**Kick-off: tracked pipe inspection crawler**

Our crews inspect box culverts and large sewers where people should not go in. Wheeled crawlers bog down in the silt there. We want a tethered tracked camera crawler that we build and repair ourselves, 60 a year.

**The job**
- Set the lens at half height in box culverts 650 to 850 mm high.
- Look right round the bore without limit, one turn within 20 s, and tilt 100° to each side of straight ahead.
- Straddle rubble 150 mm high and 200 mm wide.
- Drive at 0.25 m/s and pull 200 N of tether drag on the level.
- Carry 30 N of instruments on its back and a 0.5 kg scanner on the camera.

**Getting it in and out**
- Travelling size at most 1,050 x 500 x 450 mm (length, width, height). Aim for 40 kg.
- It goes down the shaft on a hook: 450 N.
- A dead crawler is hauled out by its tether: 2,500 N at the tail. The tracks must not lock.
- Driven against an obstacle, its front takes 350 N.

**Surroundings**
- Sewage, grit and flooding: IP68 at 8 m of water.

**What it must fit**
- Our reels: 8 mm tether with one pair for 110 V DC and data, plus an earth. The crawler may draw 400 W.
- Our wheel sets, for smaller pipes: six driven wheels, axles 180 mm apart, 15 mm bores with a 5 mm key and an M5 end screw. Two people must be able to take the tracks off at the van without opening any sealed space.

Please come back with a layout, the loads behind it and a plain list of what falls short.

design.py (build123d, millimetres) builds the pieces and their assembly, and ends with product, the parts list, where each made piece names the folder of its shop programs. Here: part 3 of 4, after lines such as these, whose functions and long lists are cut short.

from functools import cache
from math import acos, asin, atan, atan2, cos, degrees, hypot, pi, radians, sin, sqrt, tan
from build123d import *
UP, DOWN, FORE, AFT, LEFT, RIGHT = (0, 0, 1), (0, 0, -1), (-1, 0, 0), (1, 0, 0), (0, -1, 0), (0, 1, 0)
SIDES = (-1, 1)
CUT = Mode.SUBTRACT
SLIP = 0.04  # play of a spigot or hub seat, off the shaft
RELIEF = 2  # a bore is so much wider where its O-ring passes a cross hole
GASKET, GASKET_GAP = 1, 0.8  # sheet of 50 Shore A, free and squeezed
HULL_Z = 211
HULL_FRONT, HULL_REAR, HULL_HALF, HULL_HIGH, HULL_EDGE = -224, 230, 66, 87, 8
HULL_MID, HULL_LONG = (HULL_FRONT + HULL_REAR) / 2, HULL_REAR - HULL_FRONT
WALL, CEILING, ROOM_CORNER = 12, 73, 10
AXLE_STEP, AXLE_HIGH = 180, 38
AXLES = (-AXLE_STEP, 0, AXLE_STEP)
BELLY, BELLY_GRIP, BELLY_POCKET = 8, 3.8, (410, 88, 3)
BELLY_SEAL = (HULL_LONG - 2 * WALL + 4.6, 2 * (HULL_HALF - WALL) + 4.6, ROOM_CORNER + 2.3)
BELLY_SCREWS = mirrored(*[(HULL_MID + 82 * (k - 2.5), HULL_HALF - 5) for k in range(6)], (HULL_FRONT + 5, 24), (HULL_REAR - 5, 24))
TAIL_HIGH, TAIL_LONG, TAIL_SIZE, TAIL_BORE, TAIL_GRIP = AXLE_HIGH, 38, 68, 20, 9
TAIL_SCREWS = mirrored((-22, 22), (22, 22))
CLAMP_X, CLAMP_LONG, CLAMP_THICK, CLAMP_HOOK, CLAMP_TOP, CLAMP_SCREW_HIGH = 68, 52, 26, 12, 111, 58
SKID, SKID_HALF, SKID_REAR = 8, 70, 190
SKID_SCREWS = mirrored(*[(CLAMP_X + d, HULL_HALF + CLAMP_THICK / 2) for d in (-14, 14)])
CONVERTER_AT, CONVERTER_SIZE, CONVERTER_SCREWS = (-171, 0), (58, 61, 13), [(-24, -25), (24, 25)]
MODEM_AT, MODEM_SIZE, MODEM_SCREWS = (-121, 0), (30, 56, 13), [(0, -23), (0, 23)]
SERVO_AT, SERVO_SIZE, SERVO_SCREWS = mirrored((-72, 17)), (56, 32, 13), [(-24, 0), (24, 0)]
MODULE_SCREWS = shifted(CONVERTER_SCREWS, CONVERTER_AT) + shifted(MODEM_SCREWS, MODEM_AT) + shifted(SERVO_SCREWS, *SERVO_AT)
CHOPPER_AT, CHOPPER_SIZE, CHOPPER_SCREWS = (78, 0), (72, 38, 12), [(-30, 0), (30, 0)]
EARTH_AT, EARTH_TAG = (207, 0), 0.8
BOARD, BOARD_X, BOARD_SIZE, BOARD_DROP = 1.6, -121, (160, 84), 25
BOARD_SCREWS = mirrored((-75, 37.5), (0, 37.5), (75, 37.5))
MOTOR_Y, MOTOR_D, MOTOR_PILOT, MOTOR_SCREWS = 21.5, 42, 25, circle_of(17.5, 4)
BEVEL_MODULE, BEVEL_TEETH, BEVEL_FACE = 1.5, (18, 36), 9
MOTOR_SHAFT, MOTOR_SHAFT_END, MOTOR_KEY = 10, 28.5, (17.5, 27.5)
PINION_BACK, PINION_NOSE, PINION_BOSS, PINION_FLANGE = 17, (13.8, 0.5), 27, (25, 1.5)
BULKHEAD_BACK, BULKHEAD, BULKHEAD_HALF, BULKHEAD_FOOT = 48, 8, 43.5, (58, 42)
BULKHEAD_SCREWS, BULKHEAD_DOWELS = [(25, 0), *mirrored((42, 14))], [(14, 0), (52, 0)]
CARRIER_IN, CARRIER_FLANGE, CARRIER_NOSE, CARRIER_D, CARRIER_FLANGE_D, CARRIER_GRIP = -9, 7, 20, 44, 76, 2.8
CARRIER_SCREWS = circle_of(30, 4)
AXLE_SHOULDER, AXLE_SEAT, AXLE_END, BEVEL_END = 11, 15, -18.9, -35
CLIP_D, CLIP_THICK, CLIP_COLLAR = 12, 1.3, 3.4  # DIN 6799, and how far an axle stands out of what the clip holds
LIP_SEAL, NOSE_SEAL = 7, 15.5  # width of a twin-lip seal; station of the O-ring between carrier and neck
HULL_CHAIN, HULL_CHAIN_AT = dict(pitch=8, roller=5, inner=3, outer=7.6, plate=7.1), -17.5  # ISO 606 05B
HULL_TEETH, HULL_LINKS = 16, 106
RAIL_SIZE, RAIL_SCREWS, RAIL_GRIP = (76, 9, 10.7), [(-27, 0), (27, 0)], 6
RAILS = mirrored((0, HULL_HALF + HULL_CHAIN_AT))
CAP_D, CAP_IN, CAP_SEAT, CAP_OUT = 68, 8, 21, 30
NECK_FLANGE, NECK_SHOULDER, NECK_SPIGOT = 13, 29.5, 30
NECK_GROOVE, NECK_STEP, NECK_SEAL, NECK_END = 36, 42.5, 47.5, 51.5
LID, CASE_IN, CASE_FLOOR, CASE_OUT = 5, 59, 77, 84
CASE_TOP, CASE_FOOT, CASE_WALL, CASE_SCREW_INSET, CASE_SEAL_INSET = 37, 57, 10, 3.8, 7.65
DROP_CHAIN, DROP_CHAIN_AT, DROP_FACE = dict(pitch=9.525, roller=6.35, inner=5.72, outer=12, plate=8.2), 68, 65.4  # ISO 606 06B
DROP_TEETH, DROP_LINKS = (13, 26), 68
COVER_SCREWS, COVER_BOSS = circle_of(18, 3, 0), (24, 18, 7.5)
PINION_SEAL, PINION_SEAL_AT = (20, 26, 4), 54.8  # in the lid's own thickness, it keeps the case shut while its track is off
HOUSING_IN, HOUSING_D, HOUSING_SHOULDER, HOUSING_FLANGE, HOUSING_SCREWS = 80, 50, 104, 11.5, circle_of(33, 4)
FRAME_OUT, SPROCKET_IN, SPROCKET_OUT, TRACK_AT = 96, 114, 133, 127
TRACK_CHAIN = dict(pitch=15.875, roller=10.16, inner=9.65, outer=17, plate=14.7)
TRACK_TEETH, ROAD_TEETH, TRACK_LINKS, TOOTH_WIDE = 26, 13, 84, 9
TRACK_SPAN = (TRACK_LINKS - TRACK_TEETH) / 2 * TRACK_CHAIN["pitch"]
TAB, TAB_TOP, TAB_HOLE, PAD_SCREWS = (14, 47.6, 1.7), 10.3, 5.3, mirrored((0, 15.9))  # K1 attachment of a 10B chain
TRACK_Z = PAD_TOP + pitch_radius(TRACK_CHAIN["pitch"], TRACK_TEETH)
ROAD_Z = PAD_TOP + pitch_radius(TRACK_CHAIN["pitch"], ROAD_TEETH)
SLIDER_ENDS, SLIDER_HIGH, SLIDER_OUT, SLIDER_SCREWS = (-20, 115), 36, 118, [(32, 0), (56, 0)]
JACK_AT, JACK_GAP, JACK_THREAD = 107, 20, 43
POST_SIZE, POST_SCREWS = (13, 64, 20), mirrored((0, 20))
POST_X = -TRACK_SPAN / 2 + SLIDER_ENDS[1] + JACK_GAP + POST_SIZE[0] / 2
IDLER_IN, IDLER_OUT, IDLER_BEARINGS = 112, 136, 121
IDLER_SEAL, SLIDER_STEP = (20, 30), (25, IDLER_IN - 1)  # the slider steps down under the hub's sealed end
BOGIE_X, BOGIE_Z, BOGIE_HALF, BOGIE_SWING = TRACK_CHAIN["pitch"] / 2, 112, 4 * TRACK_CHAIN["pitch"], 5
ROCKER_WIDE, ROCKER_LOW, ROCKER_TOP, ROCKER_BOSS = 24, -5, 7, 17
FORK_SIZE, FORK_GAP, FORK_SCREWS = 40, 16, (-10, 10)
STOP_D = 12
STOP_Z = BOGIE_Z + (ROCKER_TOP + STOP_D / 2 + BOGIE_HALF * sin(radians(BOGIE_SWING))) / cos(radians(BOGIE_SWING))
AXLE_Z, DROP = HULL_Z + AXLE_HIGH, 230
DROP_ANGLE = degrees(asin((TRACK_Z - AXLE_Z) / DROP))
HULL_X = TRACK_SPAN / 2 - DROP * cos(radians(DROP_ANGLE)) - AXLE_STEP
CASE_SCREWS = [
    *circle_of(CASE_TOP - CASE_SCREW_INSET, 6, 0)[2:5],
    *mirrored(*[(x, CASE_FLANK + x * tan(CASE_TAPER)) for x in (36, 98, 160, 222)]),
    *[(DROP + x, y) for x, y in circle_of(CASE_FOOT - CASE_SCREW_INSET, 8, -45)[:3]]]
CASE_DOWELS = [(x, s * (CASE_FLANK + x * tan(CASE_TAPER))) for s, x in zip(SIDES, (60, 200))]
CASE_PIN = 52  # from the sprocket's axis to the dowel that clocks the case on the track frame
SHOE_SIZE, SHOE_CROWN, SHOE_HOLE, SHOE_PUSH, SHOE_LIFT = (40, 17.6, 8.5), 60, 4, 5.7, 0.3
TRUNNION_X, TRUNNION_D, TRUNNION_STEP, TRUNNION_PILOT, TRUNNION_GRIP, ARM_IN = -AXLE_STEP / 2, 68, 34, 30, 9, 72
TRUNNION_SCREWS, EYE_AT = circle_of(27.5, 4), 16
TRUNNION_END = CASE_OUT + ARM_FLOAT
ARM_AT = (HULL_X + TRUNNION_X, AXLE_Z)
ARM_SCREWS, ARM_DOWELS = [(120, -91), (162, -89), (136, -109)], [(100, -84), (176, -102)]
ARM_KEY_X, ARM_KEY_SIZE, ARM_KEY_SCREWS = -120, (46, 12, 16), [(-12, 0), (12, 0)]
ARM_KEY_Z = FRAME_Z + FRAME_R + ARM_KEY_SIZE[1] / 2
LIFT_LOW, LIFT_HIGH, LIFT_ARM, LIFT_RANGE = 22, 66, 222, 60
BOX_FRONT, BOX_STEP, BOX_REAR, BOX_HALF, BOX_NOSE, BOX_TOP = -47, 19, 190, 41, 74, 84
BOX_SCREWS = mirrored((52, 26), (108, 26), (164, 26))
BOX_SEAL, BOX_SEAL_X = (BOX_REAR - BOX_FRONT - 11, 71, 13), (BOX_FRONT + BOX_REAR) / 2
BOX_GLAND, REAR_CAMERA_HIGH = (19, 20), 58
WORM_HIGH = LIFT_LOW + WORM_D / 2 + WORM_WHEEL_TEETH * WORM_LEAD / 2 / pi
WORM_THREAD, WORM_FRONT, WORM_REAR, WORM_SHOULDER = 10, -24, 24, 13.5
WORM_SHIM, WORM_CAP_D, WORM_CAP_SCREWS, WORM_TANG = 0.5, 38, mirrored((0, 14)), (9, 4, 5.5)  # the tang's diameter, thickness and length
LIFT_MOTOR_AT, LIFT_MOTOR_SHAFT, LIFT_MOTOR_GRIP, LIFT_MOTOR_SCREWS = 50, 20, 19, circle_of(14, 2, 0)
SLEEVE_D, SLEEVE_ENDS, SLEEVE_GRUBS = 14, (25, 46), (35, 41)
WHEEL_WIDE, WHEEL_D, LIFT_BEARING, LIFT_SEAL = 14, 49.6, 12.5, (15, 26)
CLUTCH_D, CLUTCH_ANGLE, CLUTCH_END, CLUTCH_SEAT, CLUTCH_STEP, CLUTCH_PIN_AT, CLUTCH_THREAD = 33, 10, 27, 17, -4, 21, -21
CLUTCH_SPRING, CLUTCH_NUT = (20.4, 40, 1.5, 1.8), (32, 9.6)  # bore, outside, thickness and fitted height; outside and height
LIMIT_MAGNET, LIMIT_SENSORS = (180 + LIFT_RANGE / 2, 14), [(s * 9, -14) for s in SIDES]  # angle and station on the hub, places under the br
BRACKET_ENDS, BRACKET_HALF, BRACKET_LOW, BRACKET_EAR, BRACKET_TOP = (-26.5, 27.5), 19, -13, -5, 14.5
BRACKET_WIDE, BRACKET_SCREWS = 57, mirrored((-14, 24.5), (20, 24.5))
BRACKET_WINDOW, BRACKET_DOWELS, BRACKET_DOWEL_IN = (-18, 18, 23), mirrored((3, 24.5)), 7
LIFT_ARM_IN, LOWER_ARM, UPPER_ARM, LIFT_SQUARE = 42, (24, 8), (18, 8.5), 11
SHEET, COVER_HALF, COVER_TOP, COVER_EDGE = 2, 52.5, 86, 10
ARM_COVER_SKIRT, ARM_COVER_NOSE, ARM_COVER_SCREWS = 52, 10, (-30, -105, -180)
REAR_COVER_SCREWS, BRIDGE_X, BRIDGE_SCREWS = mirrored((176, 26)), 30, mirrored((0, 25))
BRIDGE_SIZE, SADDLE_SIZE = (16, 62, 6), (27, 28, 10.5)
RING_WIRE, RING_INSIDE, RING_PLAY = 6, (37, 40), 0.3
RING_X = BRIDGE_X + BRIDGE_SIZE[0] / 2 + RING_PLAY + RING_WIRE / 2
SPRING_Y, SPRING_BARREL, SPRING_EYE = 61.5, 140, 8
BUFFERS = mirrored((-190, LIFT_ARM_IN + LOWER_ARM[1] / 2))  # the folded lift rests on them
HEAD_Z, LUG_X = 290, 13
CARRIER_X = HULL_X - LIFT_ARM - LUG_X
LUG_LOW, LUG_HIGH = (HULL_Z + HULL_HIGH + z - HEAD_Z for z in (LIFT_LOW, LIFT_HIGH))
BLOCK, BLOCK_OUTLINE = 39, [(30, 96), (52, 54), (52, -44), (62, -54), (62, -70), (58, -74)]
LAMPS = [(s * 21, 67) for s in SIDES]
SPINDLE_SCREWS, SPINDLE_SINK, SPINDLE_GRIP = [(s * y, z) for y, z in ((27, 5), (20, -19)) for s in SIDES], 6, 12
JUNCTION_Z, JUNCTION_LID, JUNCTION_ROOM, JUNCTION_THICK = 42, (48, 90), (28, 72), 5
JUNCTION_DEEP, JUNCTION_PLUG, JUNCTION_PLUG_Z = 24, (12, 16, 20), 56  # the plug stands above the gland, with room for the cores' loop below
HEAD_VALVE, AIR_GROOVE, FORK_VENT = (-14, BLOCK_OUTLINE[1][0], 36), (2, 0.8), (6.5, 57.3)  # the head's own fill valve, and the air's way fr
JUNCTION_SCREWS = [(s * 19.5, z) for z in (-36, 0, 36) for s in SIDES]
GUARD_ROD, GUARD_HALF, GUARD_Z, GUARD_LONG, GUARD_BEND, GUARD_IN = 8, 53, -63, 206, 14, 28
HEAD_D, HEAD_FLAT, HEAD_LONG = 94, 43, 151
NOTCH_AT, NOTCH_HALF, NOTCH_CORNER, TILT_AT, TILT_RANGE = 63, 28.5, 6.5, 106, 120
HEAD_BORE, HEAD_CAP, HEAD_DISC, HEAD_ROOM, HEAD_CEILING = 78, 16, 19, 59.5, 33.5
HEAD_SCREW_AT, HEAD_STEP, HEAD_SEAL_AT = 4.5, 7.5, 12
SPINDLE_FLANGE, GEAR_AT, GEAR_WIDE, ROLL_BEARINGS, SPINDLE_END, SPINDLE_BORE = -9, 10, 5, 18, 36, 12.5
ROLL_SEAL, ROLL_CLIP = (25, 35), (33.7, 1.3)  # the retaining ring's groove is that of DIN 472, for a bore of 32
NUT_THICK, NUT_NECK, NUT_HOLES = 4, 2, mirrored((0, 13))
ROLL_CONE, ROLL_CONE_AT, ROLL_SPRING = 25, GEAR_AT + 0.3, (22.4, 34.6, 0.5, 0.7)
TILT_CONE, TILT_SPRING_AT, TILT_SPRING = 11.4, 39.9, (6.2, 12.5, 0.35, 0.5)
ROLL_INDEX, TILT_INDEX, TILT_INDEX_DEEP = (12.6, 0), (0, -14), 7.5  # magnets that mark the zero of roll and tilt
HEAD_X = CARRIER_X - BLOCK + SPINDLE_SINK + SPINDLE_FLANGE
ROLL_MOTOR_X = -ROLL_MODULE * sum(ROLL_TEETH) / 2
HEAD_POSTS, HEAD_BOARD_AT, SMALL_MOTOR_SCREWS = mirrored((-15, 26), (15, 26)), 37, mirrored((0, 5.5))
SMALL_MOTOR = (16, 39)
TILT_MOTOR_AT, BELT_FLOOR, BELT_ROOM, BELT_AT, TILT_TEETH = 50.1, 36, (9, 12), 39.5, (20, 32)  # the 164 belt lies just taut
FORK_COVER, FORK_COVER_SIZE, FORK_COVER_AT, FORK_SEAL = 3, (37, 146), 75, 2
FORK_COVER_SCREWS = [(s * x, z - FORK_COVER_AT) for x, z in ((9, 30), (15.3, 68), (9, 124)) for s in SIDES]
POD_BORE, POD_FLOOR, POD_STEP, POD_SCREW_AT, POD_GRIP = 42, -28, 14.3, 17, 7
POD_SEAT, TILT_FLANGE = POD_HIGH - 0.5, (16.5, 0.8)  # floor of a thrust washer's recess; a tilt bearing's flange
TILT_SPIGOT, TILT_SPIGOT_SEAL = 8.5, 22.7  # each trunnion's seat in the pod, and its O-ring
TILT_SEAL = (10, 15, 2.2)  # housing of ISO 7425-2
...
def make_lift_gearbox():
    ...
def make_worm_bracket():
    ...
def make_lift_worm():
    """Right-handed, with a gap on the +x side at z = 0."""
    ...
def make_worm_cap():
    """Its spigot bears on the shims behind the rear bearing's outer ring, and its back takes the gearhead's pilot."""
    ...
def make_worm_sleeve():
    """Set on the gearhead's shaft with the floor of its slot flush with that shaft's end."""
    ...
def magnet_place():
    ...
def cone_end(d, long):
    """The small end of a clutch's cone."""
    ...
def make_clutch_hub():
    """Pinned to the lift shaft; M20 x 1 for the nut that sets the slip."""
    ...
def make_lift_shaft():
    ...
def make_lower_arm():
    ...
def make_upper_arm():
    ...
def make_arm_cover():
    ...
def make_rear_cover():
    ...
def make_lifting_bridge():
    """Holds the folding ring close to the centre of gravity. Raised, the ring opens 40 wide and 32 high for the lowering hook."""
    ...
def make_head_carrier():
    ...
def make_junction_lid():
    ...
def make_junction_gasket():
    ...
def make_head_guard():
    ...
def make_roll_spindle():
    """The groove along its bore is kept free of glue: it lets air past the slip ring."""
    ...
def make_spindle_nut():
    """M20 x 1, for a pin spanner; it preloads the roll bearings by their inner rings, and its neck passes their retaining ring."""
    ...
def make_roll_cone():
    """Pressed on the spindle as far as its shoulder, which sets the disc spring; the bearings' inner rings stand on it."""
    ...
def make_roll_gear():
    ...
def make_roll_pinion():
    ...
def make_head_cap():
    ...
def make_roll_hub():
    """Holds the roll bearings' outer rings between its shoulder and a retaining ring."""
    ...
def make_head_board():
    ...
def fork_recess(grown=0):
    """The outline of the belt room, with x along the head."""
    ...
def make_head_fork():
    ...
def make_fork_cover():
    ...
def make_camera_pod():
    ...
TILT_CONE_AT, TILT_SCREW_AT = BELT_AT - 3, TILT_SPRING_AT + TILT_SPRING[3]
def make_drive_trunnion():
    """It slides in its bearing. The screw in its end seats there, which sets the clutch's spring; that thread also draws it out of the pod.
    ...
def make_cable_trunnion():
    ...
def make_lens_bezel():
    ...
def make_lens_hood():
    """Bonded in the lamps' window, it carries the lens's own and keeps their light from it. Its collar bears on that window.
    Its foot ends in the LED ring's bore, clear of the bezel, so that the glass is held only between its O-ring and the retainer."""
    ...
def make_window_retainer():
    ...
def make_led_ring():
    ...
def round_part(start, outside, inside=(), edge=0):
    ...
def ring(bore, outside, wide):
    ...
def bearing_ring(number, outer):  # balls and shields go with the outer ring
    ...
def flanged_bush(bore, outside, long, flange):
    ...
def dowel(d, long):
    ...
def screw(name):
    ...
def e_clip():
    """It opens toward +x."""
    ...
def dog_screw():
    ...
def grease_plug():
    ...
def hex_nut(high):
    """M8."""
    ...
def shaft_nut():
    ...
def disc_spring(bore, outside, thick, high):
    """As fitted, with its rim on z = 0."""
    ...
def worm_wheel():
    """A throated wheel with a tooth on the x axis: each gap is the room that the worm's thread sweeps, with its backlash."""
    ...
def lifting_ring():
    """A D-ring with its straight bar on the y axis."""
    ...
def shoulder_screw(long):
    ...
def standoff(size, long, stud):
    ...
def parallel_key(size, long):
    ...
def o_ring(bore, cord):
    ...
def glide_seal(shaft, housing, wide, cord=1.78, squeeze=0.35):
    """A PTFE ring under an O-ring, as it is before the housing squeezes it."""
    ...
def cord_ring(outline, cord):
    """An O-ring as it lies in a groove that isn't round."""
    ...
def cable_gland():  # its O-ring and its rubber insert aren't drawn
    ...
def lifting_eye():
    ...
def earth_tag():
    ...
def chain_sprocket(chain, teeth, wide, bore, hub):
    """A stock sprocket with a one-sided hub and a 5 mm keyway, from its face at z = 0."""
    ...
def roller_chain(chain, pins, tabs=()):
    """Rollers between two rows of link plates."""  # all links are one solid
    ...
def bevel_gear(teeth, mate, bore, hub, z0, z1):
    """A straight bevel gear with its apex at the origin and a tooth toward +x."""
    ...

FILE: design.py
def gearmotor(steps, pilot, shaft, screws, size):
    """A gearmotor's case behind its face at z = 0; steps are (diameter, length) from the face back, pilot is (outside, inside, height)."""
    ends = [-sum(long for _, long in steps[:k]) for k in range(len(steps) + 1)]
    with BuildPart() as case:
        revolve(section(ends[-1], [(d, z) for (d, _), z in zip(steps, ends)][::-1] + [(pilot[0], pilot[2])], [(0, -8), (shaft + 0.1, 0), (pilot[1], pilot[2])], edge=0.2), Axis.Z)
        with Locations(*above(screws, 0)):
            drilled(size, 2.25 * size)
    return case.part


def motor_shaft(d, long, flat=0, keyway=()):
    with BuildPart() as shaft:
        revolve(section(-7.9, [(d, long)], edge=0.2), Axis.Z)
        if flat:
            with Locations((d / 2, 0, long)):
                Box(1, d, flat, align=(Align.CENTER, Align.CENTER, Align.MAX), mode=CUT)
        if keyway:
            shaft_keyway(d, 3, *keyway)
            with Locations((0, 0, long)):
                tapped(4, 10)
    return shaft.part


def sealed_module(size, screws):
    """An electronic module on a metal base, from z = 0."""
    with BuildPart() as module:
        Box(*size, align=(Align.CENTER, Align.CENTER, Align.MIN))
        with Locations(*above(screws, size[2])):
            counterbored(3, size[2] - 5, size[2])
    return module.part


def hall_switch():
    with BuildPart() as switch:
        Box(4, 4, 1.5, align=(Align.CENTER, Align.CENTER, Align.MIN))
    return switch.part


def gas_spring(rod):
    long = hypot(LIFT_ARM, LIFT_HIGH - LIFT_LOW)
    with BuildPart() as part:
        if rod:
            revolve(section(SPRING_BARREL - 60, [(6, long - 20), (10, long - 9), (7, long - 5)]), Axis.Z)
        else:
            revolve(section(5, [(7, 9), (10, 18), (15, SPRING_BARREL)], [(0, 50), (6.1, SPRING_BARREL)]), Axis.Z)
        with Locations(Pos(0, 0, long * rod) * Rot(0, 90, 0)):
            Cylinder(8, SPRING_EYE)
            Cylinder(4.05, SPRING_EYE, mode=CUT)
    return part.part


def belt_radius(teeth):
    return teeth / pi - 0.25  # 2 mm pitch, GT2


def belt_pulley(teeth, motor=False):
    """The motor's pulley has flanges, and a flat in its bore; the other has the clutch's cone, and a recess for its spring."""
    r, floor = belt_radius(teeth), TILT_SPRING_AT - BELT_AT
    outside = [(2 * r + 2.4, -2.6), (2 * r, 2.6), (2 * r + 2.4, 3)] if motor else [(2 * r, 3)]
    inside = [] if motor else [(TILT_CONE, cone_end(TILT_CONE, floor + 3), floor), (TILT_SPRING[1] + 0.5, 3)]
    with BuildPart() as pulley:
        revolve(section(-3, outside, inside, edge=0), Axis.Z)
        if motor:
            flatted_bore(3, -3, 3)
        with PolarLocations(r - 0.2, teeth):
            Cylinder(0.55, 5.2 if motor else 6, mode=CUT)
    return pulley.part


def tilt_belt():
    with BuildPart() as belt:
        for thick, mode in ((0.8, Mode.ADD), (0, CUT)):
            rounds = [(x, 0, belt_radius(teeth) + thick) for x, teeth in zip((0, TILT_AT - TILT_MOTOR_AT), TILT_TEETH)]
            extrude(round_about(rounds), 2.5, both=True, mode=mode)
    return belt.part


def zoom_camera():
    with BuildPart() as camera:
        Box(26, 28, 34, align=(Align.CENTER, Align.CENTER, Align.MAX))
        revolve(section(0, [(16, 23.5)], [(0, 22), (13, 23.5)], edge=0.3), Axis.Z)
        with Locations(*above(CAMERA_SCREWS, 0)):
            drilled(2, 5)
    return camera.part


# ---------------------------------------------------------------- where everything stands

HULL, LIFT, CARRIER = Pos(HULL_X, 0, HULL_Z), Pos(HULL_X, 0, HULL_Z + HULL_HIGH), Pos(CARRIER_X, 0, HEAD_Z)
REAR_X = HULL_X + AXLE_STEP
TRACK_PINS, _ = chain_pins(TRACK_CHAIN, (TRACK_TEETH, TRACK_TEETH), TRACK_SPAN, TRACK_LINKS, -90)
DROP_PINS, DROP_SEAT = chain_pins(DROP_CHAIN, DROP_TEETH, DROP, DROP_LINKS, 90 - DROP_ANGLE, SHOE_PUSH)
REAR_ANGLE = DROP_SEAT + DROP_ANGLE
HULL_PINS, FRONT_ANGLE = chain_pins(HULL_CHAIN, (HULL_TEETH, HULL_TEETH), 2 * AXLE_STEP, HULL_LINKS, REAR_ANGLE)
PINION_ANGLE = radians(-2 * ((REAR_ANGLE + 10) % 10 - 5))
PADS = [Plane((a + b) / 2, x_dir=b - a, z_dir=(b - a).rotate(Axis.Z, -90)).location for a, b in zip(TRACK_PINS[1::3], TRACK_PINS[2::3])]

STATIONS = [side(s, HULL_X + x, AXLE_Z) for s in SIDES for x in AXLES]
SPINDLES = [side(s, HULL_X + x, AXLE_Z, angle) for s in SIDES for x, angle in zip(AXLES, (FRONT_ANGLE, REAR_ANGLE + 180 / HULL_TEETH, REAR_ANGLE))]
WHEEL_STATIONS, REAR_STATIONS = STATIONS[:2] + STATIONS[3:5], STATIONS[2::3]
WHEEL_AXLES, DRIVE_AXLES = SPINDLES[:2] + SPINDLES[3:5], SPINDLES[2::3]
CLIPS = [side(s, HULL_X + x, AXLE_Z, 90) * Pos(0, 0, end - CLIP_THICK) for s in SIDES for x, end in zip(AXLES, (AXLE_END, AXLE_END, BEVEL_END))]
APEXES = [Plane((REAR_X, s * MOTOR_Y, AXLE_Z), x_dir=(0, s * cos(PINION_ANGLE), sin(PINION_ANGLE)), z_dir=FORE).location for s in SIDES]
BULKHEAD_AT = Pos(REAR_X - BULKHEAD_BACK, 0, AXLE_Z)
MOTORS = [BULKHEAD_AT * Plane((0, s * MOTOR_Y, 0), x_dir=RIGHT, z_dir=AFT).location for s in SIDES]
ROOF = HULL * Pos(0, 0, CEILING) * Rot(180, 0, 0)
RAIL_PLACES, CHOPPER = [ROOF * Pos(*at) for at in RAILS], ROOF * Pos(*CHOPPER_AT)
TAIL = HULL * Plane((HULL_REAR, 0, TAIL_HIGH), x_dir=RIGHT, z_dir=AFT).location
CLAMPS = [HULL * Pos(CLAMP_X, s * HULL_HALF, 0) * Rot(0, 0, 90 - s * 90) for s in SIDES]
CASES = [side(s, REAR_X, AXLE_Z, DROP_ANGLE) for s in SIDES]
SHOE_PORTS, GREASE_PORTS = ([case * case_port(s * flank) for case, s in zip(CASES, SIDES)] for flank in (1, -1))
HOUSINGS = [case * Pos(DROP, 0, 0) for case in CASES]
SHAFTS = [side(s, TRACK_SPAN / 2, TRACK_Z, 90) for s in SIDES]
SLIDERS = [side(s, -TRACK_SPAN / 2, TRACK_Z) for s in SIDES]
IDLERS = [side(s, -TRACK_SPAN / 2, TRACK_Z, 90) for s in SIDES]
POSTS = [side(s, POST_X, TRACK_Z) for s in SIDES]
PIVOTS = [side(s, BOGIE_X, BOGIE_Z) for s in SIDES]
ROCKERS = [upright(s, TRACK_AT, BOGIE_X, BOGIE_Z) for s in SIDES]
FORKS = [upright(s, TRACK_AT, BOGIE_X + k * BOGIE_HALF, ROAD_Z) for s in SIDES for k in SIDES]
CHAINS = [upright(s, TRACK_AT, -TRACK_SPAN / 2, TRACK_Z) for s in SIDES]
TREADS = [chain * pad for chain in CHAINS for pad in PADS]
TRUNNIONS = [side(s, *ARM_AT, 90) for s in SIDES]
ARM_BOLTS = [side(s, ARM_AT[0] + x, ARM_AT[1] + z) for s in SIDES for x, z in ARM_SCREWS]
ARM_KEYS = [side(s, ARM_KEY_X, ARM_KEY_Z) for s in SIDES]

WORM = LIFT * Plane((0, 0, WORM_HIGH), x_dir=DOWN, z_dir=AFT).location
LIFT_SHAFT = LIFT * Plane((0, 0, LIFT_LOW), x_dir=DOWN, z_dir=LEFT).location
LIFT_PIVOTS = {(x, z): [LIFT * at for s in SIDES for at in facing((0, s, 0), (x, s * BOX_HALF, z))] for x in (0, -LIFT_ARM) for z in (LIFT_LOW, LIFT_HIGH)}
BASE_LOW, BASE_HIGH, TIP_LOW, TIP_HIGH = LIFT_PIVOTS.values()
SPRING_WAY = Vector(-LIFT_ARM, 0, LIFT_HIGH - LIFT_LOW).normalized()

SPRINGS = [LIFT * Plane((0, s * SPRING_Y, LIFT_LOW), x_dir=RIGHT, z_dir=SPRING_WAY).location for s in SIDES]
JUNCTION = CARRIER * Plane((GASKET_GAP, 0, JUNCTION_Z), x_dir=RIGHT, z_dir=AFT).location
RING = LIFT * Pos(RING_X, 0, COVER_TOP + RING_WIRE / 2)

HEAD = Plane((HEAD_X, 0, HEAD_Z), x_dir=LEFT, z_dir=FORE).location
POD = HEAD * Pos(0, 0, TILT_AT)
ROLL_MOTOR = HEAD * Plane((ROLL_MOTOR_X, 0, HEAD_DISC), x_dir=AFT, z_dir=DOWN).location
TILT_MOTOR = HEAD * Plane((0, HEAD_CEILING, TILT_MOTOR_AT), x_dir=FORE, z_dir=RIGHT).location
TILT_ENDS = [POD * Plane(x_dir=(-s, 0, 0), z_dir=(0, s, 0), origin=(0, 0, 0)).location for s in (1, -1)]
FORK_COVERS = [end * Pos(0, FORK_COVER_AT - TILT_AT, HEAD_FLAT) for end in TILT_ENDS]
SEAL_GAP = (GASKET - GASKET_GAP) / 2


def along(frames, *stations):
    return [frame * Pos(0, 0, z) for frame in frames for z in stations]


def inward(frames, z):
    return [frame * Pos(0, 0, z) * Rot(180, 0, 0) for frame in frames]


def within(frames, places):
    return [frame * at for frame in frames for at in places]


def keyed(frames, seat, size, *stations):
    return within(frames, [key_place(seat, size, z).location for z in stations])


MOTOR_SHAFTS = inward(APEXES, BULKHEAD_BACK)
VALVES = within([TAIL], facing(RIGHT, (0, TAIL_SIZE / 2, 14))) + within([CARRIER], facing(RIGHT, HEAD_VALVE))

# Each screw: its standard and its places
# Screws and nuts go in with medium threadlocker, which no join names
SCREWS = {
    "Belly screw": ("ISO4762 M4x10", within([HULL], below(BELLY_SCREWS, -BELLY_GRIP))),
    "Carrier screw": ("ISO4762 M4x10", within(WHEEL_STATIONS, above(CARRIER_SCREWS, CARRIER_GRIP))),
    "Neck screw": ("ISO4762 M4x20", within(REAR_STATIONS, above(CARRIER_SCREWS, NECK_FLANGE))),
    "Hub screw": ("ISO7380 M5x10", along(WHEEL_AXLES, CAP_OUT + 1.5)),
    "Rail screw": ("ISO4762 M3x12", within(RAIL_PLACES, above(RAIL_SCREWS, RAIL_GRIP))),
    "Chopper screw": ("ISO4762 M3x10", within([CHOPPER], above(CHOPPER_SCREWS, 5))),
    "Motor screw": ("ISO4762 M4x14", within(MOTORS, above(MOTOR_SCREWS, BULKHEAD))),
    "Bevel screw": ("ISO7380 M4x8", along(MOTOR_SHAFTS, MOTOR_SHAFT_END + 1)),
    "Bulkhead screw": ("ISO4762 M5x16", within([BULKHEAD_AT], below(BULKHEAD_SCREWS, CEILING - AXLE_HIGH - BULKHEAD))),
    "Module screw": ("ISO4762 M3x10", within([HULL], below(MODULE_SCREWS, CEILING - 5))),
    "Board screw": ("ISO4762 M3x6", within([ROOF * Pos(BOARD_X, 0, BOARD_DROP)], above(BOARD_SCREWS, BOARD))),
    "Earth screw": ("ISO4762 M4x8", within([HULL], below([EARTH_AT], CEILING - EARTH_TAG))),
    "Tail screw": ("ISO4762 M5x16", within([TAIL], above(TAIL_SCREWS, TAIL_GRIP))),
    "Clamp screw": ("ISO4762 M5x25", within(CLAMPS, facing(RIGHT, (0, 18, CLAMP_SCREW_HIGH)))),
    "Skid screw": ("ISO7380 M6x20", within([HULL], below(SKID_SCREWS, -BELLY - SKID))),
    "Trunnion screw": ("ISO4762 M5x16", within(TRUNNIONS, above(TRUNNION_SCREWS, TRUNNION_GRIP))),
    "Trunnion cap screw": ("ISO10642 M8x20", along(TRUNNIONS, TRUNNION_END + 7)),
    "Arm screw": ("ISO4762 M8x25", inward(ARM_BOLTS, ARM_IN - 1.6)),
    "Arm key screw": ("ISO4762 M5x20", within(ARM_KEYS, below(ARM_KEY_SCREWS, ARM_IN))),
    "Case screw": ("ISO4762 M3x12", within(CASES, below(CASE_SCREWS, CASE_IN - LID))),
    "Case set screw": ("ISO4026 M6x20", within(CASES, neck_screws(NECK_SPIGOT / 2 + 20))),
    "Pinion screw": ("ISO7380 M5x10", along(DRIVE_AXLES, CASE_OUT + 0.5)),
    "Case cover screw": ("ISO10642 M3x10", within(CASES, above(COVER_SCREWS, CASE_OUT + GASKET_GAP + 6))),
    "Housing screw": ("ISO10642 M6x30", within(HOUSINGS, below(HOUSING_SCREWS, CASE_FLOOR))),
    "Drop wheel screw": ("ISO7380 M6x12", inward(SHAFTS, DROP_FACE - 2)),
    "Sprocket screw": ("ISO7380 M6x12", along(SHAFTS, SPROCKET_OUT + 2)),
    "Idler screw": ("ISO7380 M5x10", along(IDLERS, IDLER_OUT + 0.5)),
    "Idler cover screw": ("ISO10642 M3x12", within(IDLERS, above(COVER_SCREWS, IDLER_OUT + GASKET_GAP + 6))),
    "Slider screw": ("ISO4762 M8x25", within(SLIDERS, below(SLIDER_SCREWS, CASE_OUT - 4))),
    "Jack screw": ("ISO4017 M8x50", within(SLIDERS, facing(AFT, (SLIDER_ENDS[1] + JACK_GAP - 5.3, 0, JACK_AT)))),
    "Post screw": ("ISO4762 M6x25", within(POSTS, below(POST_SCREWS, CASE_OUT))),
    "Bogie pin screw": ("ISO7380 M6x12", inward(PIVOTS, CASE_OUT - 2)),
    "Rocker screw": ("ISO7380 M6x12", along(PIVOTS, TRACK_AT + ROCKER_WIDE / 2 + 3.2)),
    "Fork screw": ("ISO10642 M5x20", within(ROCKERS, facing(RIGHT, *[(s * BOGIE_HALF + x, ROCKER_TOP, 0) for s in SIDES for x in FORK_SCREWS]))),
    "Pad screw": ("ISO7380 M5x6", within(TREADS, below(PAD_SCREWS, TAB_TOP - TAB[2]))),
    "Gearbox screw": ("ISO4762 M5x25", within([HULL], below(BOX_SCREWS, CEILING))),
    "Bracket screw": ("ISO4762 M4x16", within([LIFT], below(BRACKET_SCREWS, WORM_HIGH + BRACKET_LOW))),
    "Worm cap screw": ("ISO4762 M3x60", within([WORM], below(WORM_CAP_SCREWS, BRACKET_ENDS[0]))),
    "Lift motor screw": ("ISO4762 M3x25", within([WORM], below(LIFT_MOTOR_SCREWS, LIFT_MOTOR_AT - LIFT_MOTOR_GRIP))),
    "Worm set screw": ("ISO4026 M4x4", within([WORM], facing(AFT, *[(6.5, 0, z) for z in SLEEVE_GRUBS]))),
    "Arm cover screw": ("ISO7380 M3x10", [LIFT * at for s in SIDES for at in facing((0, s, 0), *[(x, s * COVER_HALF, LIFT_HIGH) for x in ARM_COVER_SCREWS])]),
    "Rear cover screw": ("ISO7380 M5x12", within([LIFT], above(REAR_COVER_SCREWS, COVER_TOP))),
    "Bridge screw": ("ISO7380 M5x16", within([LIFT * Pos(BRIDGE_X, 0, COVER_TOP)], above(BRIDGE_SCREWS, BRIDGE_SIZE[2]))),
    "Junction screw": ("ISO4762 M3x12", within([JUNCTION], above(JUNCTION_SCREWS, JUNCTION_THICK))),
    "Spindle screw": ("ISO4762 M4x20", within([HEAD], below(SPINDLE_SCREWS, SPINDLE_FLANGE - SPINDLE_GRIP))),
    "Guard set screw": ("ISO4026 M4x6", within([CARRIER], below([(-BLOCK / 2, s * GUARD_HALF) for s in SIDES], GUARD_Z - GUARD_ROD / 2 - 6))),
    "Roll motor screw": ("ISO10642 M2x6", within([ROLL_MOTOR], above(SMALL_MOTOR_SCREWS, HEAD_DISC - HEAD_CAP))),
    "Tilt motor screw": ("ISO10642 M2x6", within([TILT_MOTOR], above(SMALL_MOTOR_SCREWS, BELT_FLOOR - HEAD_CEILING))),
    "Tilt clutch screw": ("ISO7380 M4x6", along(TILT_ENDS[:1], TILT_SCREW_AT)),
    "Head board screw": ("ISO7380 M2.5x6", within([HEAD], above(HEAD_POSTS, HEAD_BOARD_AT + BOARD))),
    "Head screw": ("ISO4762 M3x10", [HEAD * at for s in SIDES for at in facing((s, 0, 0), (s * (HEAD_D / 2 - 3.5), 0, HEAD_SCREW_AT))]),
    "Fork cover screw": ("ISO7380 M2.5x8", within(FORK_COVERS, above(FORK_COVER_SCREWS, FORK_COVER))),
    "Bezel screw": ("ISO4762 M3x12", [POD * at for s in SIDES for at in facing((s, 0, 0), (s * ((POD_BORE + RELIEF) / 2 + POD_GRIP), 0, POD_SCREW_AT))]),
    "Camera screw": ("ISO4762 M2x20", within([POD], above(CAMERA_SCREWS, CAMERA_SCREW_AT))),
    "Retainer screw": ("ISO10642 M2x6", within([POD], above(RETAINER_SCREWS, BEZEL_FACE + RETAINER))),
}

# Each ball bearing: its number and its places
BALL_BEARINGS = {
    "Axle bearing": (6003, along(STATIONS, CARRIER_IN, CARRIER_IN + 10)),
    "Bevel bearing": (6900, along(MOTORS, PINION_BACK - 6)),
    "Case bearing": (6902, along(CASES, CASE_OUT - 8)),
    "Sprocket bearing": (6004, along(HOUSINGS, HOUSING_IN, HOUSING_IN + 12)),
    "Idler bearing": (6902, along(IDLERS, IDLER_BEARINGS, IDLER_BEARINGS + 7)),
    "Worm bearing": (7900, along([WORM], WORM_FRONT, WORM_REAR - 6)),
    "Lift bearing": (6802, along(BASE_LOW, -LIFT_BEARING)),
    "Roll bearing": (71804, along([HEAD], ROLL_BEARINGS, ROLL_BEARINGS + 7)),
    "Tilt bearing": (6700, along(TILT_ENDS, BELT_FLOOR - 4)),
}

PLACES = {}


def copies(name, shape, places):
    PLACES[name] = places
    return [at * shape for at in places]


def screws(name):
    return copies(name, screw(SCREWS[name][0]), SCREWS[name][1])


def rings(name, which):
    return copies(f"{name} {which}", bearing_ring(BALL_BEARINGS[name][0], which == "outer"), BALL_BEARINGS[name][1])


if __name__ == "__main__":
    small_motor, small_shaft = gearmotor([SMALL_MOTOR], (5.95, 3.2, 1.5), 3, SMALL_MOTOR_SCREWS, 2), motor_shaft(2.97, 9, 7)
    small_washer, large_washer, carrier_seal = ring(5.3, 18, 1.5), ring(6.4, 25, 2), o_ring(41, 2)
    bearing_cover, cover_gasket, pivot_bush, gland = make_bearing_cover(), make_cover_gasket(), flanged_bush(8, 10, 7.5, 15), cable_gland()
    assembly = Compound(children=[
        *copies("Hull", make_hull(), [HULL]),  # Hull
        *copies("Belly plate", make_belly_plate(), [HULL]),  # Belly plate
        *copies("Belly seal", cord_ring(RectangleRounded(*BELLY_SEAL), 2), [HULL * Pos(HULL_MID, 0, -0.5)]),  # Belly seal
        *copies("Axle carrier", make_axle_carrier(), STATIONS),  # Axle carrier
        *copies("Carrier seal", carrier_seal, along(STATIONS, CARRIER_IN / 2)),  # Carrier seal
        *copies("Nose seal", carrier_seal, along(REAR_STATIONS, NOSE_SEAL)),  # Nose seal
        *copies("Axle seal", ring(20, 30, LIP_SEAL), along(STATIONS, AXLE_SHOULDER + 0.5)),  # Axle seal
        *copies("Wheel axle", make_wheel_axle(), WHEEL_AXLES),  # Wheel axle
        *copies("Drive axle", make_drive_axle(), DRIVE_AXLES),  # Drive axle
        *copies("Axle key", parallel_key(5, 8), keyed(WHEEL_AXLES, AXLE_SEAT, 5, CARRIER_IN - 4.5, CAP_SEAT + 4.4)),  # Axle key
        *copies("Bevel key", parallel_key(5, 22), keyed(DRIVE_AXLES, AXLE_SEAT, 5, CARRIER_IN - 12)),  # Bevel key
        *copies("Axle sprocket", chain_sprocket(HULL_CHAIN, HULL_TEETH, 2.8, AXLE_SEAT, [(26, 8.9), (22, 9.9)]), along(SPINDLES, AXLE_END)),  # Axle sprocket
        *copies("Hull chain", roller_chain(HULL_CHAIN, HULL_PINS), [upright(s, HULL_CHAIN_AT, HULL_X - AXLE_STEP, AXLE_Z) for s in SIDES]),  # Hull chain
        *copies("Chain rail", make_chain_rail(), RAIL_PLACES),  # Chain rail
        *copies("Axle clip", e_clip(), CLIPS),  # Axle clip
        *copies("Hub cap", make_hub_cap(), WHEEL_AXLES),  # Hub cap
        *copies("Hub washer", small_washer, along(WHEEL_AXLES, CAP_OUT)),  # Hub washer
        *copies("Bevel wheel", bevel_gear(*BEVEL_TEETH[::-1], AXLE_SEAT, 26, HULL_HALF + BEVEL_END - MOTOR_Y, HULL_HALF + AXLE_END - MOTOR_Y), along(DRIVE_AXLES, MOTOR_Y - HULL_HALF)),  # Bevel wheel
        *copies("Bevel pinion", bevel_gear(*BEVEL_TEETH, MOTOR_SHAFT, 20, 0, BULKHEAD_BACK - PINION_BACK), APEXES),  # Bevel pinion
        *copies("Bevel washer", ring(4.3, 12, 1), along(MOTOR_SHAFTS, MOTOR_SHAFT_END)),  # Bevel washer
        *copies("Track motor", gearmotor([(MOTOR_D, 52), (MOTOR_D - 1, 80), (36, 14)], (MOTOR_PILOT - SLIP, 14, 3), MOTOR_SHAFT, MOTOR_SCREWS, 4), MOTORS),  # Track motor
        *copies("Track motor shaft", motor_shaft(MOTOR_SHAFT, MOTOR_SHAFT_END, keyway=MOTOR_KEY), MOTOR_SHAFTS),  # Track motor shaft
        *copies("Motor key", parallel_key(3, MOTOR_KEY[1] - MOTOR_KEY[0]), keyed(MOTOR_SHAFTS, MOTOR_SHAFT, 3, sum(MOTOR_KEY) / 2)),  # Motor key
        *copies("Motor bulkhead", make_motor_bulkhead(), [BULKHEAD_AT]),  # Motor bulkhead
        *copies("Bulkhead dowel", round_part(-8, ((6, 8),), ((4, -2), (0, 8)), 0.4), within([BULKHEAD_AT], above(BULKHEAD_DOWELS, CEILING - AXLE_HIGH))),  # Bulkhead dowel
        *copies("Converter", sealed_module(CONVERTER_SIZE, [(x, -y) for x, y in CONVERTER_SCREWS]), [ROOF * Pos(*CONVERTER_AT)]),  # Converter
        *copies("Modem", sealed_module(MODEM_SIZE, MODEM_SCREWS), [ROOF * Pos(*MODEM_AT)]),  # Modem
        *copies("Servo drive", sealed_module(SERVO_SIZE, SERVO_SCREWS), [ROOF * Pos(x, -y) for x, y in SERVO_AT]),  # Servo drive
        *copies("Brake chopper", sealed_module(CHOPPER_SIZE, CHOPPER_SCREWS), [CHOPPER]),  # Brake chopper
        *copies("Board standoff", standoff(3, BOARD_DROP, 6), within([ROOF * Pos(BOARD_X, 0)], above(BOARD_SCREWS, 0))),  # Board standoff
        *copies("Control board", make_control_board(), [ROOF * Pos(BOARD_X, 0, BOARD_DROP)]),  # Control board
        *copies("Earth tag", earth_tag(), [ROOF * Pos(*EARTH_AT) * Rot(0, 0, 90)]),  # Earth tag
        *copies("Tail block", make_tail_block(), [TAIL]),  # Tail block
        *copies("Tail seal", o_ring(30, 2), along([TAIL], 0.5)),  # Tail seal
        *copies("Fill valve", round_part(-8, ((8, 0), (13, 5), (8, 9), (11, 17)), edge=0.5), VALVES),  # Fill valve
        *copies("Tail socket", round_part(-12, ((24, 0), (34, 4), (24, 16)), edge=0.5), along([TAIL], TAIL_LONG)),  # Tail socket
        *copies("Tether plug", round_part(0, ((38, 24), (28, 46), (20, 57)), ((24, 12.5), (0, 57)), 1), along([TAIL], TAIL_LONG + 4)),  # Tether plug
        *copies("Tether sleeve", make_tether_sleeve(), along([TAIL], TAIL_LONG + 50)),  # Tether sleeve
        *copies("Tether grommet", ring(8, 14, 14), along([TAIL], TAIL_LONG + 74)),  # Tether grommet
        *copies("Bend spring", ring(8.9, 12.9, 110), along([TAIL], TAIL_LONG + 88)),  # Bend spring
        *copies("Hull clamp", make_hull_clamp(), CLAMPS),  # Hull clamp
        *copies("Skid plate", make_skid_plate(), [HULL * Pos(0, 0, -BELLY - SKID)]),  # Skid plate
        *copies("Case neck", make_case_neck(), REAR_STATIONS),  # Case neck
        *copies("Neck seal", o_ring(27.5, 1.5), along(REAR_STATIONS, NECK_SEAL)),  # Neck seal
        *copies("Drop case", make_drop_case(), CASES),  # Drop case
        *copies("Case lid", make_case_lid(), CASES),  # Case lid
        *copies("Case seal", cord_ring(case_outline(CASE_SEAL_INSET), 2), along(CASES, CASE_IN + 0.5)),  # Case seal
        *copies("Case dowel", dowel(3, 10), within(CASES, above(CASE_DOWELS, CASE_IN - 4))),  # Case dowel
        *copies("Case cover", bearing_cover, along(CASES, CASE_OUT + GASKET_GAP)),  # Case cover
        *copies("Case cover gasket", cover_gasket, along(CASES, CASE_OUT - SEAL_GAP)),  # Case cover gasket
        *copies("Pinion shaft", make_pinion_shaft(), DRIVE_AXLES),  # Pinion shaft
        *copies("Pinion seal", ring(*PINION_SEAL), along(CASES, PINION_SEAL_AT)),  # Pinion seal
        *copies("Pinion key", parallel_key(5, 10), keyed(DRIVE_AXLES, AXLE_SEAT, 5, DROP_FACE + 5.2)),  # Pinion key
        *copies("Pinion washer", small_washer, along(DRIVE_AXLES, CASE_OUT - 1)),  # Pinion washer
        *copies("Drop pinion", chain_sprocket(DROP_CHAIN, DROP_TEETH[0], 5.2, AXLE_SEAT, [(26, 9.6), (19, 10.6)]), along(DRIVE_AXLES, DROP_FACE)),  # Drop pinion
        *copies("Drop wheel", chain_sprocket(DROP_CHAIN, DROP_TEETH[1], 5.2, 17, [(36, 11), (26.6, 14.6)]), along(SHAFTS, DROP_FACE)),  # Drop wheel
        *copies("Drop chain", roller_chain(DROP_CHAIN, DROP_PINS), [upright(s, DROP_CHAIN_AT, REAR_X, AXLE_Z, DROP_ANGLE) for s in SIDES]),  # Drop chain
        *copies("Chain shoe", make_chain_shoe(), inward(SHOE_PORTS, -CASE_WALL - SHOE_LIFT)),  # Chain shoe
        *copies("Shoe screw", dog_screw(), along(SHOE_PORTS, -CASE_WALL - SHOE_LIFT - SHOE_HOLE)),  # Shoe screw
        *copies("Shoe nut", hex_nut(6.5), SHOE_PORTS),  # Shoe nut
        *copies("Grease plug", grease_plug(), GREASE_PORTS),  # Grease plug
        *copies("Drop wheel key", parallel_key(5, 14), keyed(SHAFTS, 17, 5, DROP_FACE + 7.4)),  # Drop wheel key
        *copies("Drop wheel washer", large_washer, inward(SHAFTS, DROP_FACE)),  # Drop wheel washer
        *copies("Bearing housing", make_bearing_housing(), HOUSINGS),  # Bearing housing
        *copies("Housing seal", o_ring(47.5, 1.5), along(HOUSINGS, HOUSING_IN + 2)),  # Housing seal
        *copies("Sprocket seal", ring(25, 35, LIP_SEAL), along(HOUSINGS, HOUSING_SHOULDER + 0.5)),  # Sprocket seal
        *copies("Sprocket shaft", make_sprocket_shaft(), SHAFTS),  # Sprocket shaft
        *copies("Sprocket key", parallel_key(6, 16), keyed(SHAFTS, 20, 6, SPROCKET_IN + 9)),  # Sprocket key
        *copies("Drive sprocket", make_drive_sprocket(), SHAFTS),  # Drive sprocket
        *copies("Sprocket washer", large_washer, along(SHAFTS, SPROCKET_OUT)),  # Sprocket washer
        *copies("Trunnion", make_trunnion(), TRUNNIONS),  # Trunnion
        *copies("Trunnion cap", make_trunnion_cap(), along(TRUNNIONS, TRUNNION_END)),  # Trunnion cap
        *copies("Sling eye", lifting_eye(), within(TRUNNIONS, [Plane((TRUNNION_D / 2, 0, EYE_AT), x_dir=UP, z_dir=AFT).location])),  # Sling eye
        *copies("Track arm", make_track_arm(), [upright(s, (ARM_IN + CASE_OUT) / 2, *ARM_AT) for s in SIDES]),  # Track arm
        *copies("Arm washer", ring(8.4, 16, 1.6), inward(ARM_BOLTS, ARM_IN)),  # Arm washer
        *copies("Arm key", make_arm_key(), along(ARM_KEYS, CASE_OUT)),  # Arm key
        *copies("Track frame", make_track_frame(), [upright(s, (CASE_OUT + FRAME_OUT) / 2) for s in SIDES]),  # Track frame
        *copies("Frame dowel", dowel(5, 20), within(HOUSINGS, [Pos(CASE_PIN, 0, FRAME_OUT - 20)])),  # Frame dowel
        *copies("Arm dowel", dowel(6, 20), along([side(s, ARM_AT[0] + x, ARM_AT[1] + z) for s in SIDES for x, z in ARM_DOWELS], FRAME_OUT - 20)),  # Arm dowel
        *copies("Tension slider", make_tension_slider(), SLIDERS),  # Tension slider
        *copies("Slider washer", ring(8.4, 21, 4), within(SLIDERS, below(SLIDER_SCREWS, CASE_OUT))),  # Slider washer
        *copies("Jack nut", hex_nut(4), within(SLIDERS, facing(AFT, (SLIDER_ENDS[1], 0, JACK_AT)))),  # Jack nut
        *copies("Tension post", make_tension_post(), along(POSTS, FRAME_OUT)),  # Tension post
        *copies("Idler axle", make_idler_axle(), SLIDERS),  # Idler axle
        *copies("Idler sprocket", make_idler_sprocket(), IDLERS),  # Idler sprocket
        *copies("Idler seal", ring(*IDLER_SEAL, LIP_SEAL), along(IDLERS, IDLER_IN + 0.5)),  # Idler seal
        *copies("Idler washer", small_washer, along(IDLERS, IDLER_OUT - 1)),  # Idler washer
        *copies("Idler cover", bearing_cover, along(IDLERS, IDLER_OUT + GASKET_GAP)),  # Idler cover
        *copies("Idler cover gasket", cover_gasket, along(IDLERS, IDLER_OUT - SEAL_GAP)),  # Idler cover gasket
        *copies("Bogie pin", make_bogie_pin(), PIVOTS),  # Bogie pin
        *copies("Bogie pin washer", large_washer, inward(PIVOTS, CASE_OUT)),  # Bogie pin washer
        *copies("Bogie stop", dowel(STOP_D, 40), along([side(s, BOGIE_X + k * BOGIE_HALF, STOP_Z) for s in SIDES for k in SIDES], CASE_OUT)),  # Bogie stop
        *copies("Bogie rocker", make_bogie_rocker(), ROCKERS),  # Bogie rocker
        *copies("Rocker bush", flanged_bush(16, 18, 10, 24), within(ROCKERS, [Pos(0, 0, -ROCKER_WIDE / 2 - 1), Pos(0, 0, ROCKER_WIDE / 2 + 1) * Rot(180, 0, 0)])),  # Rocker bush
        *copies("Rocker washer", large_washer, along(PIVOTS, TRACK_AT + ROCKER_WIDE / 2 + 1.2)),  # Rocker washer
        *copies("Bogie fork", make_bogie_fork(), FORKS),  # Bogie fork
        *copies("Road axle", dowel(12, FORK_SIZE), along(FORKS, -FORK_SIZE / 2)),  # Road axle
        *copies("Road sprocket", make_road_sprocket(), within(FORKS, [Rot(0, 0, -90)])),  # Road sprocket
        *copies("Track chain", roller_chain(TRACK_CHAIN, TRACK_PINS, PADS), CHAINS),  # Track chain
        *copies("Track pad", make_track_pad(), TREADS),  # Track pad
        *copies("Pad plate", make_pad_plate(), TREADS),  # Pad plate
        *copies("Lift gearbox", make_lift_gearbox(), [LIFT]),  # Lift gearbox
        *copies("Gearbox seal", cord_ring(RectangleRounded(*BOX_SEAL), 2), [LIFT * Pos(BOX_SEAL_X, 0, 0.5)]),  # Gearbox seal
        *copies("Worm bracket", make_worm_bracket(), [LIFT * Pos(0, 0, WORM_HIGH)]),  # Worm bracket
        *copies("Bracket dowel", dowel(5, 12), within([LIFT], below(BRACKET_DOWELS, WORM_HIGH + BRACKET_EAR + BRACKET_DOWEL_IN))),  # Bracket dowel
        *copies("Lift worm", make_lift_worm(), [WORM]),  # Lift worm
        *copies("Worm shim", ring(16, 21.9, WORM_SHIM), along([WORM], WORM_REAR)),  # Worm shim
        *copies("Worm cap", make_worm_cap(), [WORM]),  # Worm cap
        *copies("Worm sleeve", make_worm_sleeve(), [WORM]),  # Worm sleeve
        *copies("Lift motor", gearmotor([(36, 34), (35.5, 49), (30, 12)], (22 - SLIP, 16, 2), 6, LIFT_MOTOR_SCREWS, 3), inward([WORM], LIFT_MOTOR_AT)),  # Lift motor
        *copies("Lift motor shaft", motor_shaft(6, LIFT_MOTOR_SHAFT, 15), inward([WORM], LIFT_MOTOR_AT)),  # Lift motor shaft

        *copies("Worm wheel", worm_wheel(), [LIFT_SHAFT]),  # Worm wheel
        *copies("Clutch hub", make_clutch_hub(), [LIFT_SHAFT]),  # Clutch hub
        *copies("Clutch spring", disc_spring(*CLUTCH_SPRING), inward([LIFT_SHAFT], -WHEEL_WIDE / 2)),  # Clutch spring
        *copies("Clutch nut", shaft_nut(), inward([LIFT_SHAFT], -WHEEL_WIDE / 2 - CLUTCH_SPRING[3])),  # Clutch nut
        *copies("Clutch pin", round_part(-16, ((6, 16),), ((3.6, 16),), 0.3), within([LIFT_SHAFT], facing(AFT, (0, 0, CLUTCH_PIN_AT)))),  # Clutch pin
        *copies("Limit magnet", round_part(0, ((4, 3),), edge=0.2), along([LIFT_SHAFT * magnet_place()], -3.1)),  # Limit magnet
        *copies("Limit switch", hall_switch(), within([LIFT], below(LIMIT_SENSORS, WORM_HIGH + BRACKET_LOW))),  # Limit switch
        *copies("Lift shaft", make_lift_shaft(), [LIFT_SHAFT]),  # Lift shaft
        *copies("Lift seal", ring(*LIFT_SEAL, LIP_SEAL), along(BASE_LOW, -LIP_SEAL - 0.2)),  # Lift seal
        *copies("Lift thrust washer", ring(15.2, 30, 0.95), BASE_LOW),  # Lift thrust washer
        *copies("Lower arm", make_lower_arm(), [LIFT * upright(s, LIFT_ARM_IN + LOWER_ARM[1] / 2 - HULL_HALF, 0, LIFT_LOW) for s in SIDES]),  # Lower arm
        *copies("Upper arm", make_upper_arm(), [LIFT * upright(s, LIFT_ARM_IN + UPPER_ARM[1] / 2 - HULL_HALF, 0, LIFT_HIGH) for s in SIDES]),  # Upper arm
        *copies("Lower bush", pivot_bush, TIP_LOW),  # Lower bush
        *copies("Upper bush", pivot_bush, BASE_HIGH + TIP_HIGH),  # Upper bush
        *copies("Shaft washer", ring(6.4, 17, 3), along(BASE_LOW, 1 + LOWER_ARM[1])),  # Shaft washer
        *copies("Shaft pivot", shoulder_screw(16), along(BASE_LOW, 4 + LOWER_ARM[1])),  # Shaft pivot
        *copies("Base pivot", shoulder_screw(12), BASE_HIGH),  # Base pivot
        *copies("Lower pivot", shoulder_screw(10), TIP_LOW),  # Lower pivot
        *copies("Upper pivot", shoulder_screw(25), TIP_HIGH),  # Upper pivot
        *copies("Gas spring", gas_spring(False), SPRINGS),  # Gas spring
        *copies("Gas spring rod", gas_spring(True), SPRINGS),  # Gas spring rod
        *copies("Spring spacer", ring(8.2, 14, 4), along(BASE_LOW + TIP_HIGH, SPRING_Y - BOX_HALF - SPRING_EYE / 2 - 4.3)),  # Spring spacer
        *copies("Lift buffer", round_part(-6, ((4, 0), (10, LIFT_LOW - LOWER_ARM[0] / 2))), within([HULL], above(BUFFERS, HULL_HIGH))),  # Lift buffer
        *copies("Arm cover", make_arm_cover(), [LIFT]),  # Arm cover
        *copies("Rear cover", make_rear_cover(), [LIFT]),  # Rear cover
        *copies("Lifting bridge", make_lifting_bridge(), [LIFT * Pos(BRIDGE_X, 0, COVER_TOP)]),  # Lifting bridge
        *copies("Lifting ring", lifting_ring(), [RING]),  # Lifting ring
        *copies("Rear camera", round_part(-24, ((20, 0), (36, 8)), ((0, 6.5), (28, 8)), 0.5), within([LIFT], facing(AFT, (BOX_REAR, 0, REAR_CAMERA_HIGH)))),  # Rear camera
        *copies("Gearbox gland", gland, within([LIFT], facing(FORE, (BOX_FRONT, *BOX_GLAND)))),  # Gearbox gland
        *copies("Head carrier", make_head_carrier(), [CARRIER]),  # Head carrier
        *copies("Junction lid", make_junction_lid(), [JUNCTION]),  # Junction lid
        *copies("Junction gasket", make_junction_gasket(), along([JUNCTION], SEAL_GAP - GASKET)),  # Junction gasket
        *copies("Junction plug", Box(*JUNCTION_PLUG), [CARRIER * Pos(JUNCTION_PLUG[0] / 2 - JUNCTION_DEEP, 0, JUNCTION_PLUG_Z)]),  # Junction plug
        *copies("Junction gland", gland, [JUNCTION * Pos(0, LUG_LOW - JUNCTION_Z, JUNCTION_THICK)]),  # Junction gland
        *copies("Flood lamp", round_part(-10, ((24, 0), (30, 2)), ((0, -4), (8, 22, 2)), 0.4), within([CARRIER], facing(FORE, *[(-BLOCK, y, z) for y, z in LAMPS]))),  # Flood lamp
        *copies("Head guard", make_head_guard(), [CARRIER * Pos(GUARD_IN - BLOCK, 0, GUARD_Z)]),  # Head guard
        *copies("Roll spindle", make_roll_spindle(), [HEAD]),  # Roll spindle
        *copies("Spindle seal", o_ring(27, 2), along([HEAD], SPINDLE_FLANGE - 6)),  # Spindle seal
        *copies("Roll spring", disc_spring(*ROLL_SPRING), inward([HEAD], GEAR_AT)),  # Roll spring
        *copies("Roll gear", make_roll_gear(), [HEAD]),  # Roll gear
        *copies("Roll cone", make_roll_cone(), [HEAD]),  # Roll cone
        *copies("Spindle nut", make_spindle_nut(), along([HEAD], SPINDLE_END - NUT_THICK)),  # Spindle nut
        *copies("Roll magnet", round_part(0, ((3, 1),), edge=0.2), [HEAD * Pos(*ROLL_INDEX, SPINDLE_END - 1.1)]),  # Roll magnet
        *copies("Slip ring", round_part(0, ((SPINDLE_BORE - 0.1, 24),), ((0, 16), (10.1, 21), (8.1, 24))), along([HEAD], 2)),  # Slip ring
        *copies("Slip ring rotor", round_part(0, ((10, 4.8), (8, 11))), along([HEAD], 18.1)),  # Slip ring rotor
        *copies("Head cap", make_head_cap(), [HEAD]),  # Head cap
        *copies("Head seal", o_ring(75, 2), along([HEAD], HEAD_SEAL_AT)),  # Head seal
        *copies("Roll seal", ring(*ROLL_SEAL, LIP_SEAL), along([HEAD], 1.5)),  # Roll seal
        *copies("Roll hub", make_roll_hub(), [HEAD]),  # Roll hub
        *copies("Roll retaining ring", ring(28.9, ROLL_CLIP[0], 1.15), along([HEAD], ROLL_BEARINGS + 14)),  # Roll retaining ring
        *copies("Roll motor", small_motor, [ROLL_MOTOR]),  # Roll motor
        *copies("Roll motor shaft", small_shaft, [ROLL_MOTOR]),  # Roll motor shaft
        *copies("Roll pinion", make_roll_pinion(), [HEAD * Pos(ROLL_MOTOR_X, 0, GEAR_AT)]),  # Roll pinion
        *copies("Head standoff", standoff(2.5, HEAD_BOARD_AT - HEAD_DISC, 8), within([HEAD], above(HEAD_POSTS, HEAD_DISC))),  # Head standoff
        *copies("Head board", make_head_board(), along([HEAD], HEAD_BOARD_AT)),  # Head board
        *copies("Head fork", make_head_fork(), [HEAD]),  # Head fork
        *copies("Tilt motor", small_motor, [TILT_MOTOR]),  # Tilt motor
        *copies("Tilt motor shaft", small_shaft, [TILT_MOTOR]),  # Tilt motor shaft
        *copies("Motor pulley", belt_pulley(TILT_TEETH[0], motor=True), along([TILT_MOTOR], BELT_AT - HEAD_CEILING)),  # Motor pulley
        *copies("Tilt pulley", belt_pulley(TILT_TEETH[1]), along(TILT_ENDS[:1], BELT_AT)),  # Tilt pulley
        *copies("Tilt spring", disc_spring(*TILT_SPRING), along(TILT_ENDS[:1], TILT_SPRING_AT)),  # Tilt spring
        *copies("Tilt belt", tilt_belt(), [HEAD * Plane((0, BELT_AT, TILT_MOTOR_AT), x_dir=UP, z_dir=RIGHT).location]),  # Tilt belt
        *copies("Tilt seal", glide_seal(*TILT_SEAL), along(TILT_ENDS, NOTCH_HALF)),  # Tilt seal
        *copies("Tilt back-up ring", ring(10.1, 14.9, 1.25), along(TILT_ENDS, NOTCH_HALF + TILT_SEAL[2])),  # Tilt back-up ring
        *copies("Tilt thrust washer", ring(10.2, 18, 0.95), along(TILT_ENDS, POD_SEAT)),  # Tilt thrust washer
        *copies("Tilt sensor", hall_switch(), within([HEAD], below([TILT_INDEX], HEAD_ROOM))),  # Tilt sensor
        *copies("Tilt magnet", round_part(0, ((6, 3),), edge=0.2), [POD * Pos(*TILT_INDEX, POD_FLOOR - TILT_INDEX_DEEP)]),  # Tilt magnet
        *copies("Fork cover", make_fork_cover(), FORK_COVERS),  # Fork cover
        *copies("Fork seal", cord_ring(fork_recess(FORK_SEAL), 1.5), [HEAD * Plane((0, s * (HEAD_FLAT - 0.4), 0), x_dir=UP, z_dir=(0, s, 0)).location for s in SIDES]),  # Fork seal
        *copies("Camera pod", make_camera_pod(), [POD]),  # Camera pod
        *copies("Drive trunnion", make_drive_trunnion(), TILT_ENDS[:1]),  # Drive trunnion
        *copies("Cable trunnion", make_cable_trunnion(), TILT_ENDS[1:]),  # Cable trunnion
        *copies("Trunnion seal", o_ring(7, 1), along(TILT_ENDS, TILT_SPIGOT_SEAL)),  # Trunnion seal
        *copies("Lens bezel", make_lens_bezel(), [POD]),  # Lens bezel
        *copies("Bezel seal", o_ring(39.5, 1.5), along([POD], BEZEL_SEAL_AT)),  # Bezel seal
        *copies("Zoom camera", zoom_camera(), along([POD], BEZEL_REAR)),  # Zoom camera
        *copies("LED ring", make_led_ring(), along([POD], LED_AT)),  # LED ring
        *copies("Window seal", o_ring(36, 1.5), along([POD], BEZEL_FACE - WINDOW - 0.4)),  # Window seal
        *copies("Window", round_part(0, ((WINDOW_D, WINDOW),), ((HOOD_D, WINDOW),), 0.2), along([POD], BEZEL_FACE - WINDOW)),  # Window
        *copies("Lens hood", make_lens_hood(), [POD]),  # Lens hood
        *copies("Lens window", round_part(0, (LENS_WINDOW,), edge=0.2), along([POD], BEZEL_FACE - LENS_WINDOW[1])),  # Lens window
        *copies("Window retainer", make_window_retainer(), along([POD], BEZEL_FACE)),  # Window retainer
        *rings("Axle bearing", "inner"),  # Axle bearing inner
        *rings("Axle bearing", "outer"),  # Axle bearing outer
        *rings("Bevel bearing", "inner"),  # Bevel bearing inner
        *rings("Bevel bearing", "outer"),  # Bevel bearing outer
        *rings("Case bearing", "inner"),  # Case bearing inner
        *rings("Case bearing", "outer"),  # Case bearing outer
        *rings("Sprocket bearing", "inner"),  # Sprocket bearing inner
        *rings("Sprocket bearing", "outer"),  # Sprocket bearing outer
        *rings("Idler bearing", "inner"),  # Idler bearing inner
        *rings("Idler bearing", "outer"),  # Idler bearing outer
        *rings("Worm bearing", "inner"),  # Worm bearing inner
        *rings("Worm bearing", "outer"),  # Worm bearing outer
        *rings("Lift bearing", "inner"),  # Lift bearing inner
        *rings("Lift bearing", "outer"),  # Lift bearing outer
        *rings("Roll bearing", "inner"),  # Roll bearing inner
        *rings("Roll bearing", "outer"),  # Roll bearing outer
        *rings("Tilt bearing", "inner"),  # Tilt bearing inner
        *rings("Tilt bearing", "outer"),  # Tilt bearing outer
        *screws("Belly screw"),  # Belly screw
        *screws("Carrier screw"),  # Carrier screw
        *screws("Neck screw"),  # Neck screw
        *screws("Hub screw"),  # Hub screw
        *screws("Rail screw"),  # Rail screw
        *screws("Chopper screw"),  # Chopper screw
        *screws("Motor screw"),  # Motor screw
        *screws("Bevel screw"),  # Bevel screw
        *screws("Bulkhead screw"),  # Bulkhead screw
        *screws("Module screw"),  # Module screw
        *screws("Board screw"),  # Board screw
        *screws("Earth screw"),  # Earth screw
        *screws("Tail screw"),  # Tail screw
        *screws("Clamp screw"),  # Clamp screw
        *screws("Skid screw"),  # Skid screw
        *screws("Trunnion screw"),  # Trunnion screw
        *screws("Trunnion cap screw"),  # Trunnion cap screw
        *screws("Arm screw"),  # Arm screw
        *screws("Arm key screw"),  # Arm key screw
        *screws("Case screw"),  # Case screw
        *screws("Case set screw"),  # Case set screw
        *screws("Pinion screw"),  # Pinion screw
        *screws("Case cover screw"),  # Case cover screw
        *screws("Housing screw"),  # Housing screw
        *screws("Drop wheel screw"),  # Drop wheel screw
        *screws("Sprocket screw"),  # Sprocket screw
        *screws("Idler screw"),  # Idler screw
        *screws("Idler cover screw"),  # Idler cover screw
        *screws("Slider screw"),  # Slider screw
        *screws("Jack screw"),  # Jack screw
        *screws("Post screw"),  # Post screw
        *screws("Bogie pin screw"),  # Bogie pin screw
        *screws("Rocker screw"),  # Rocker screw
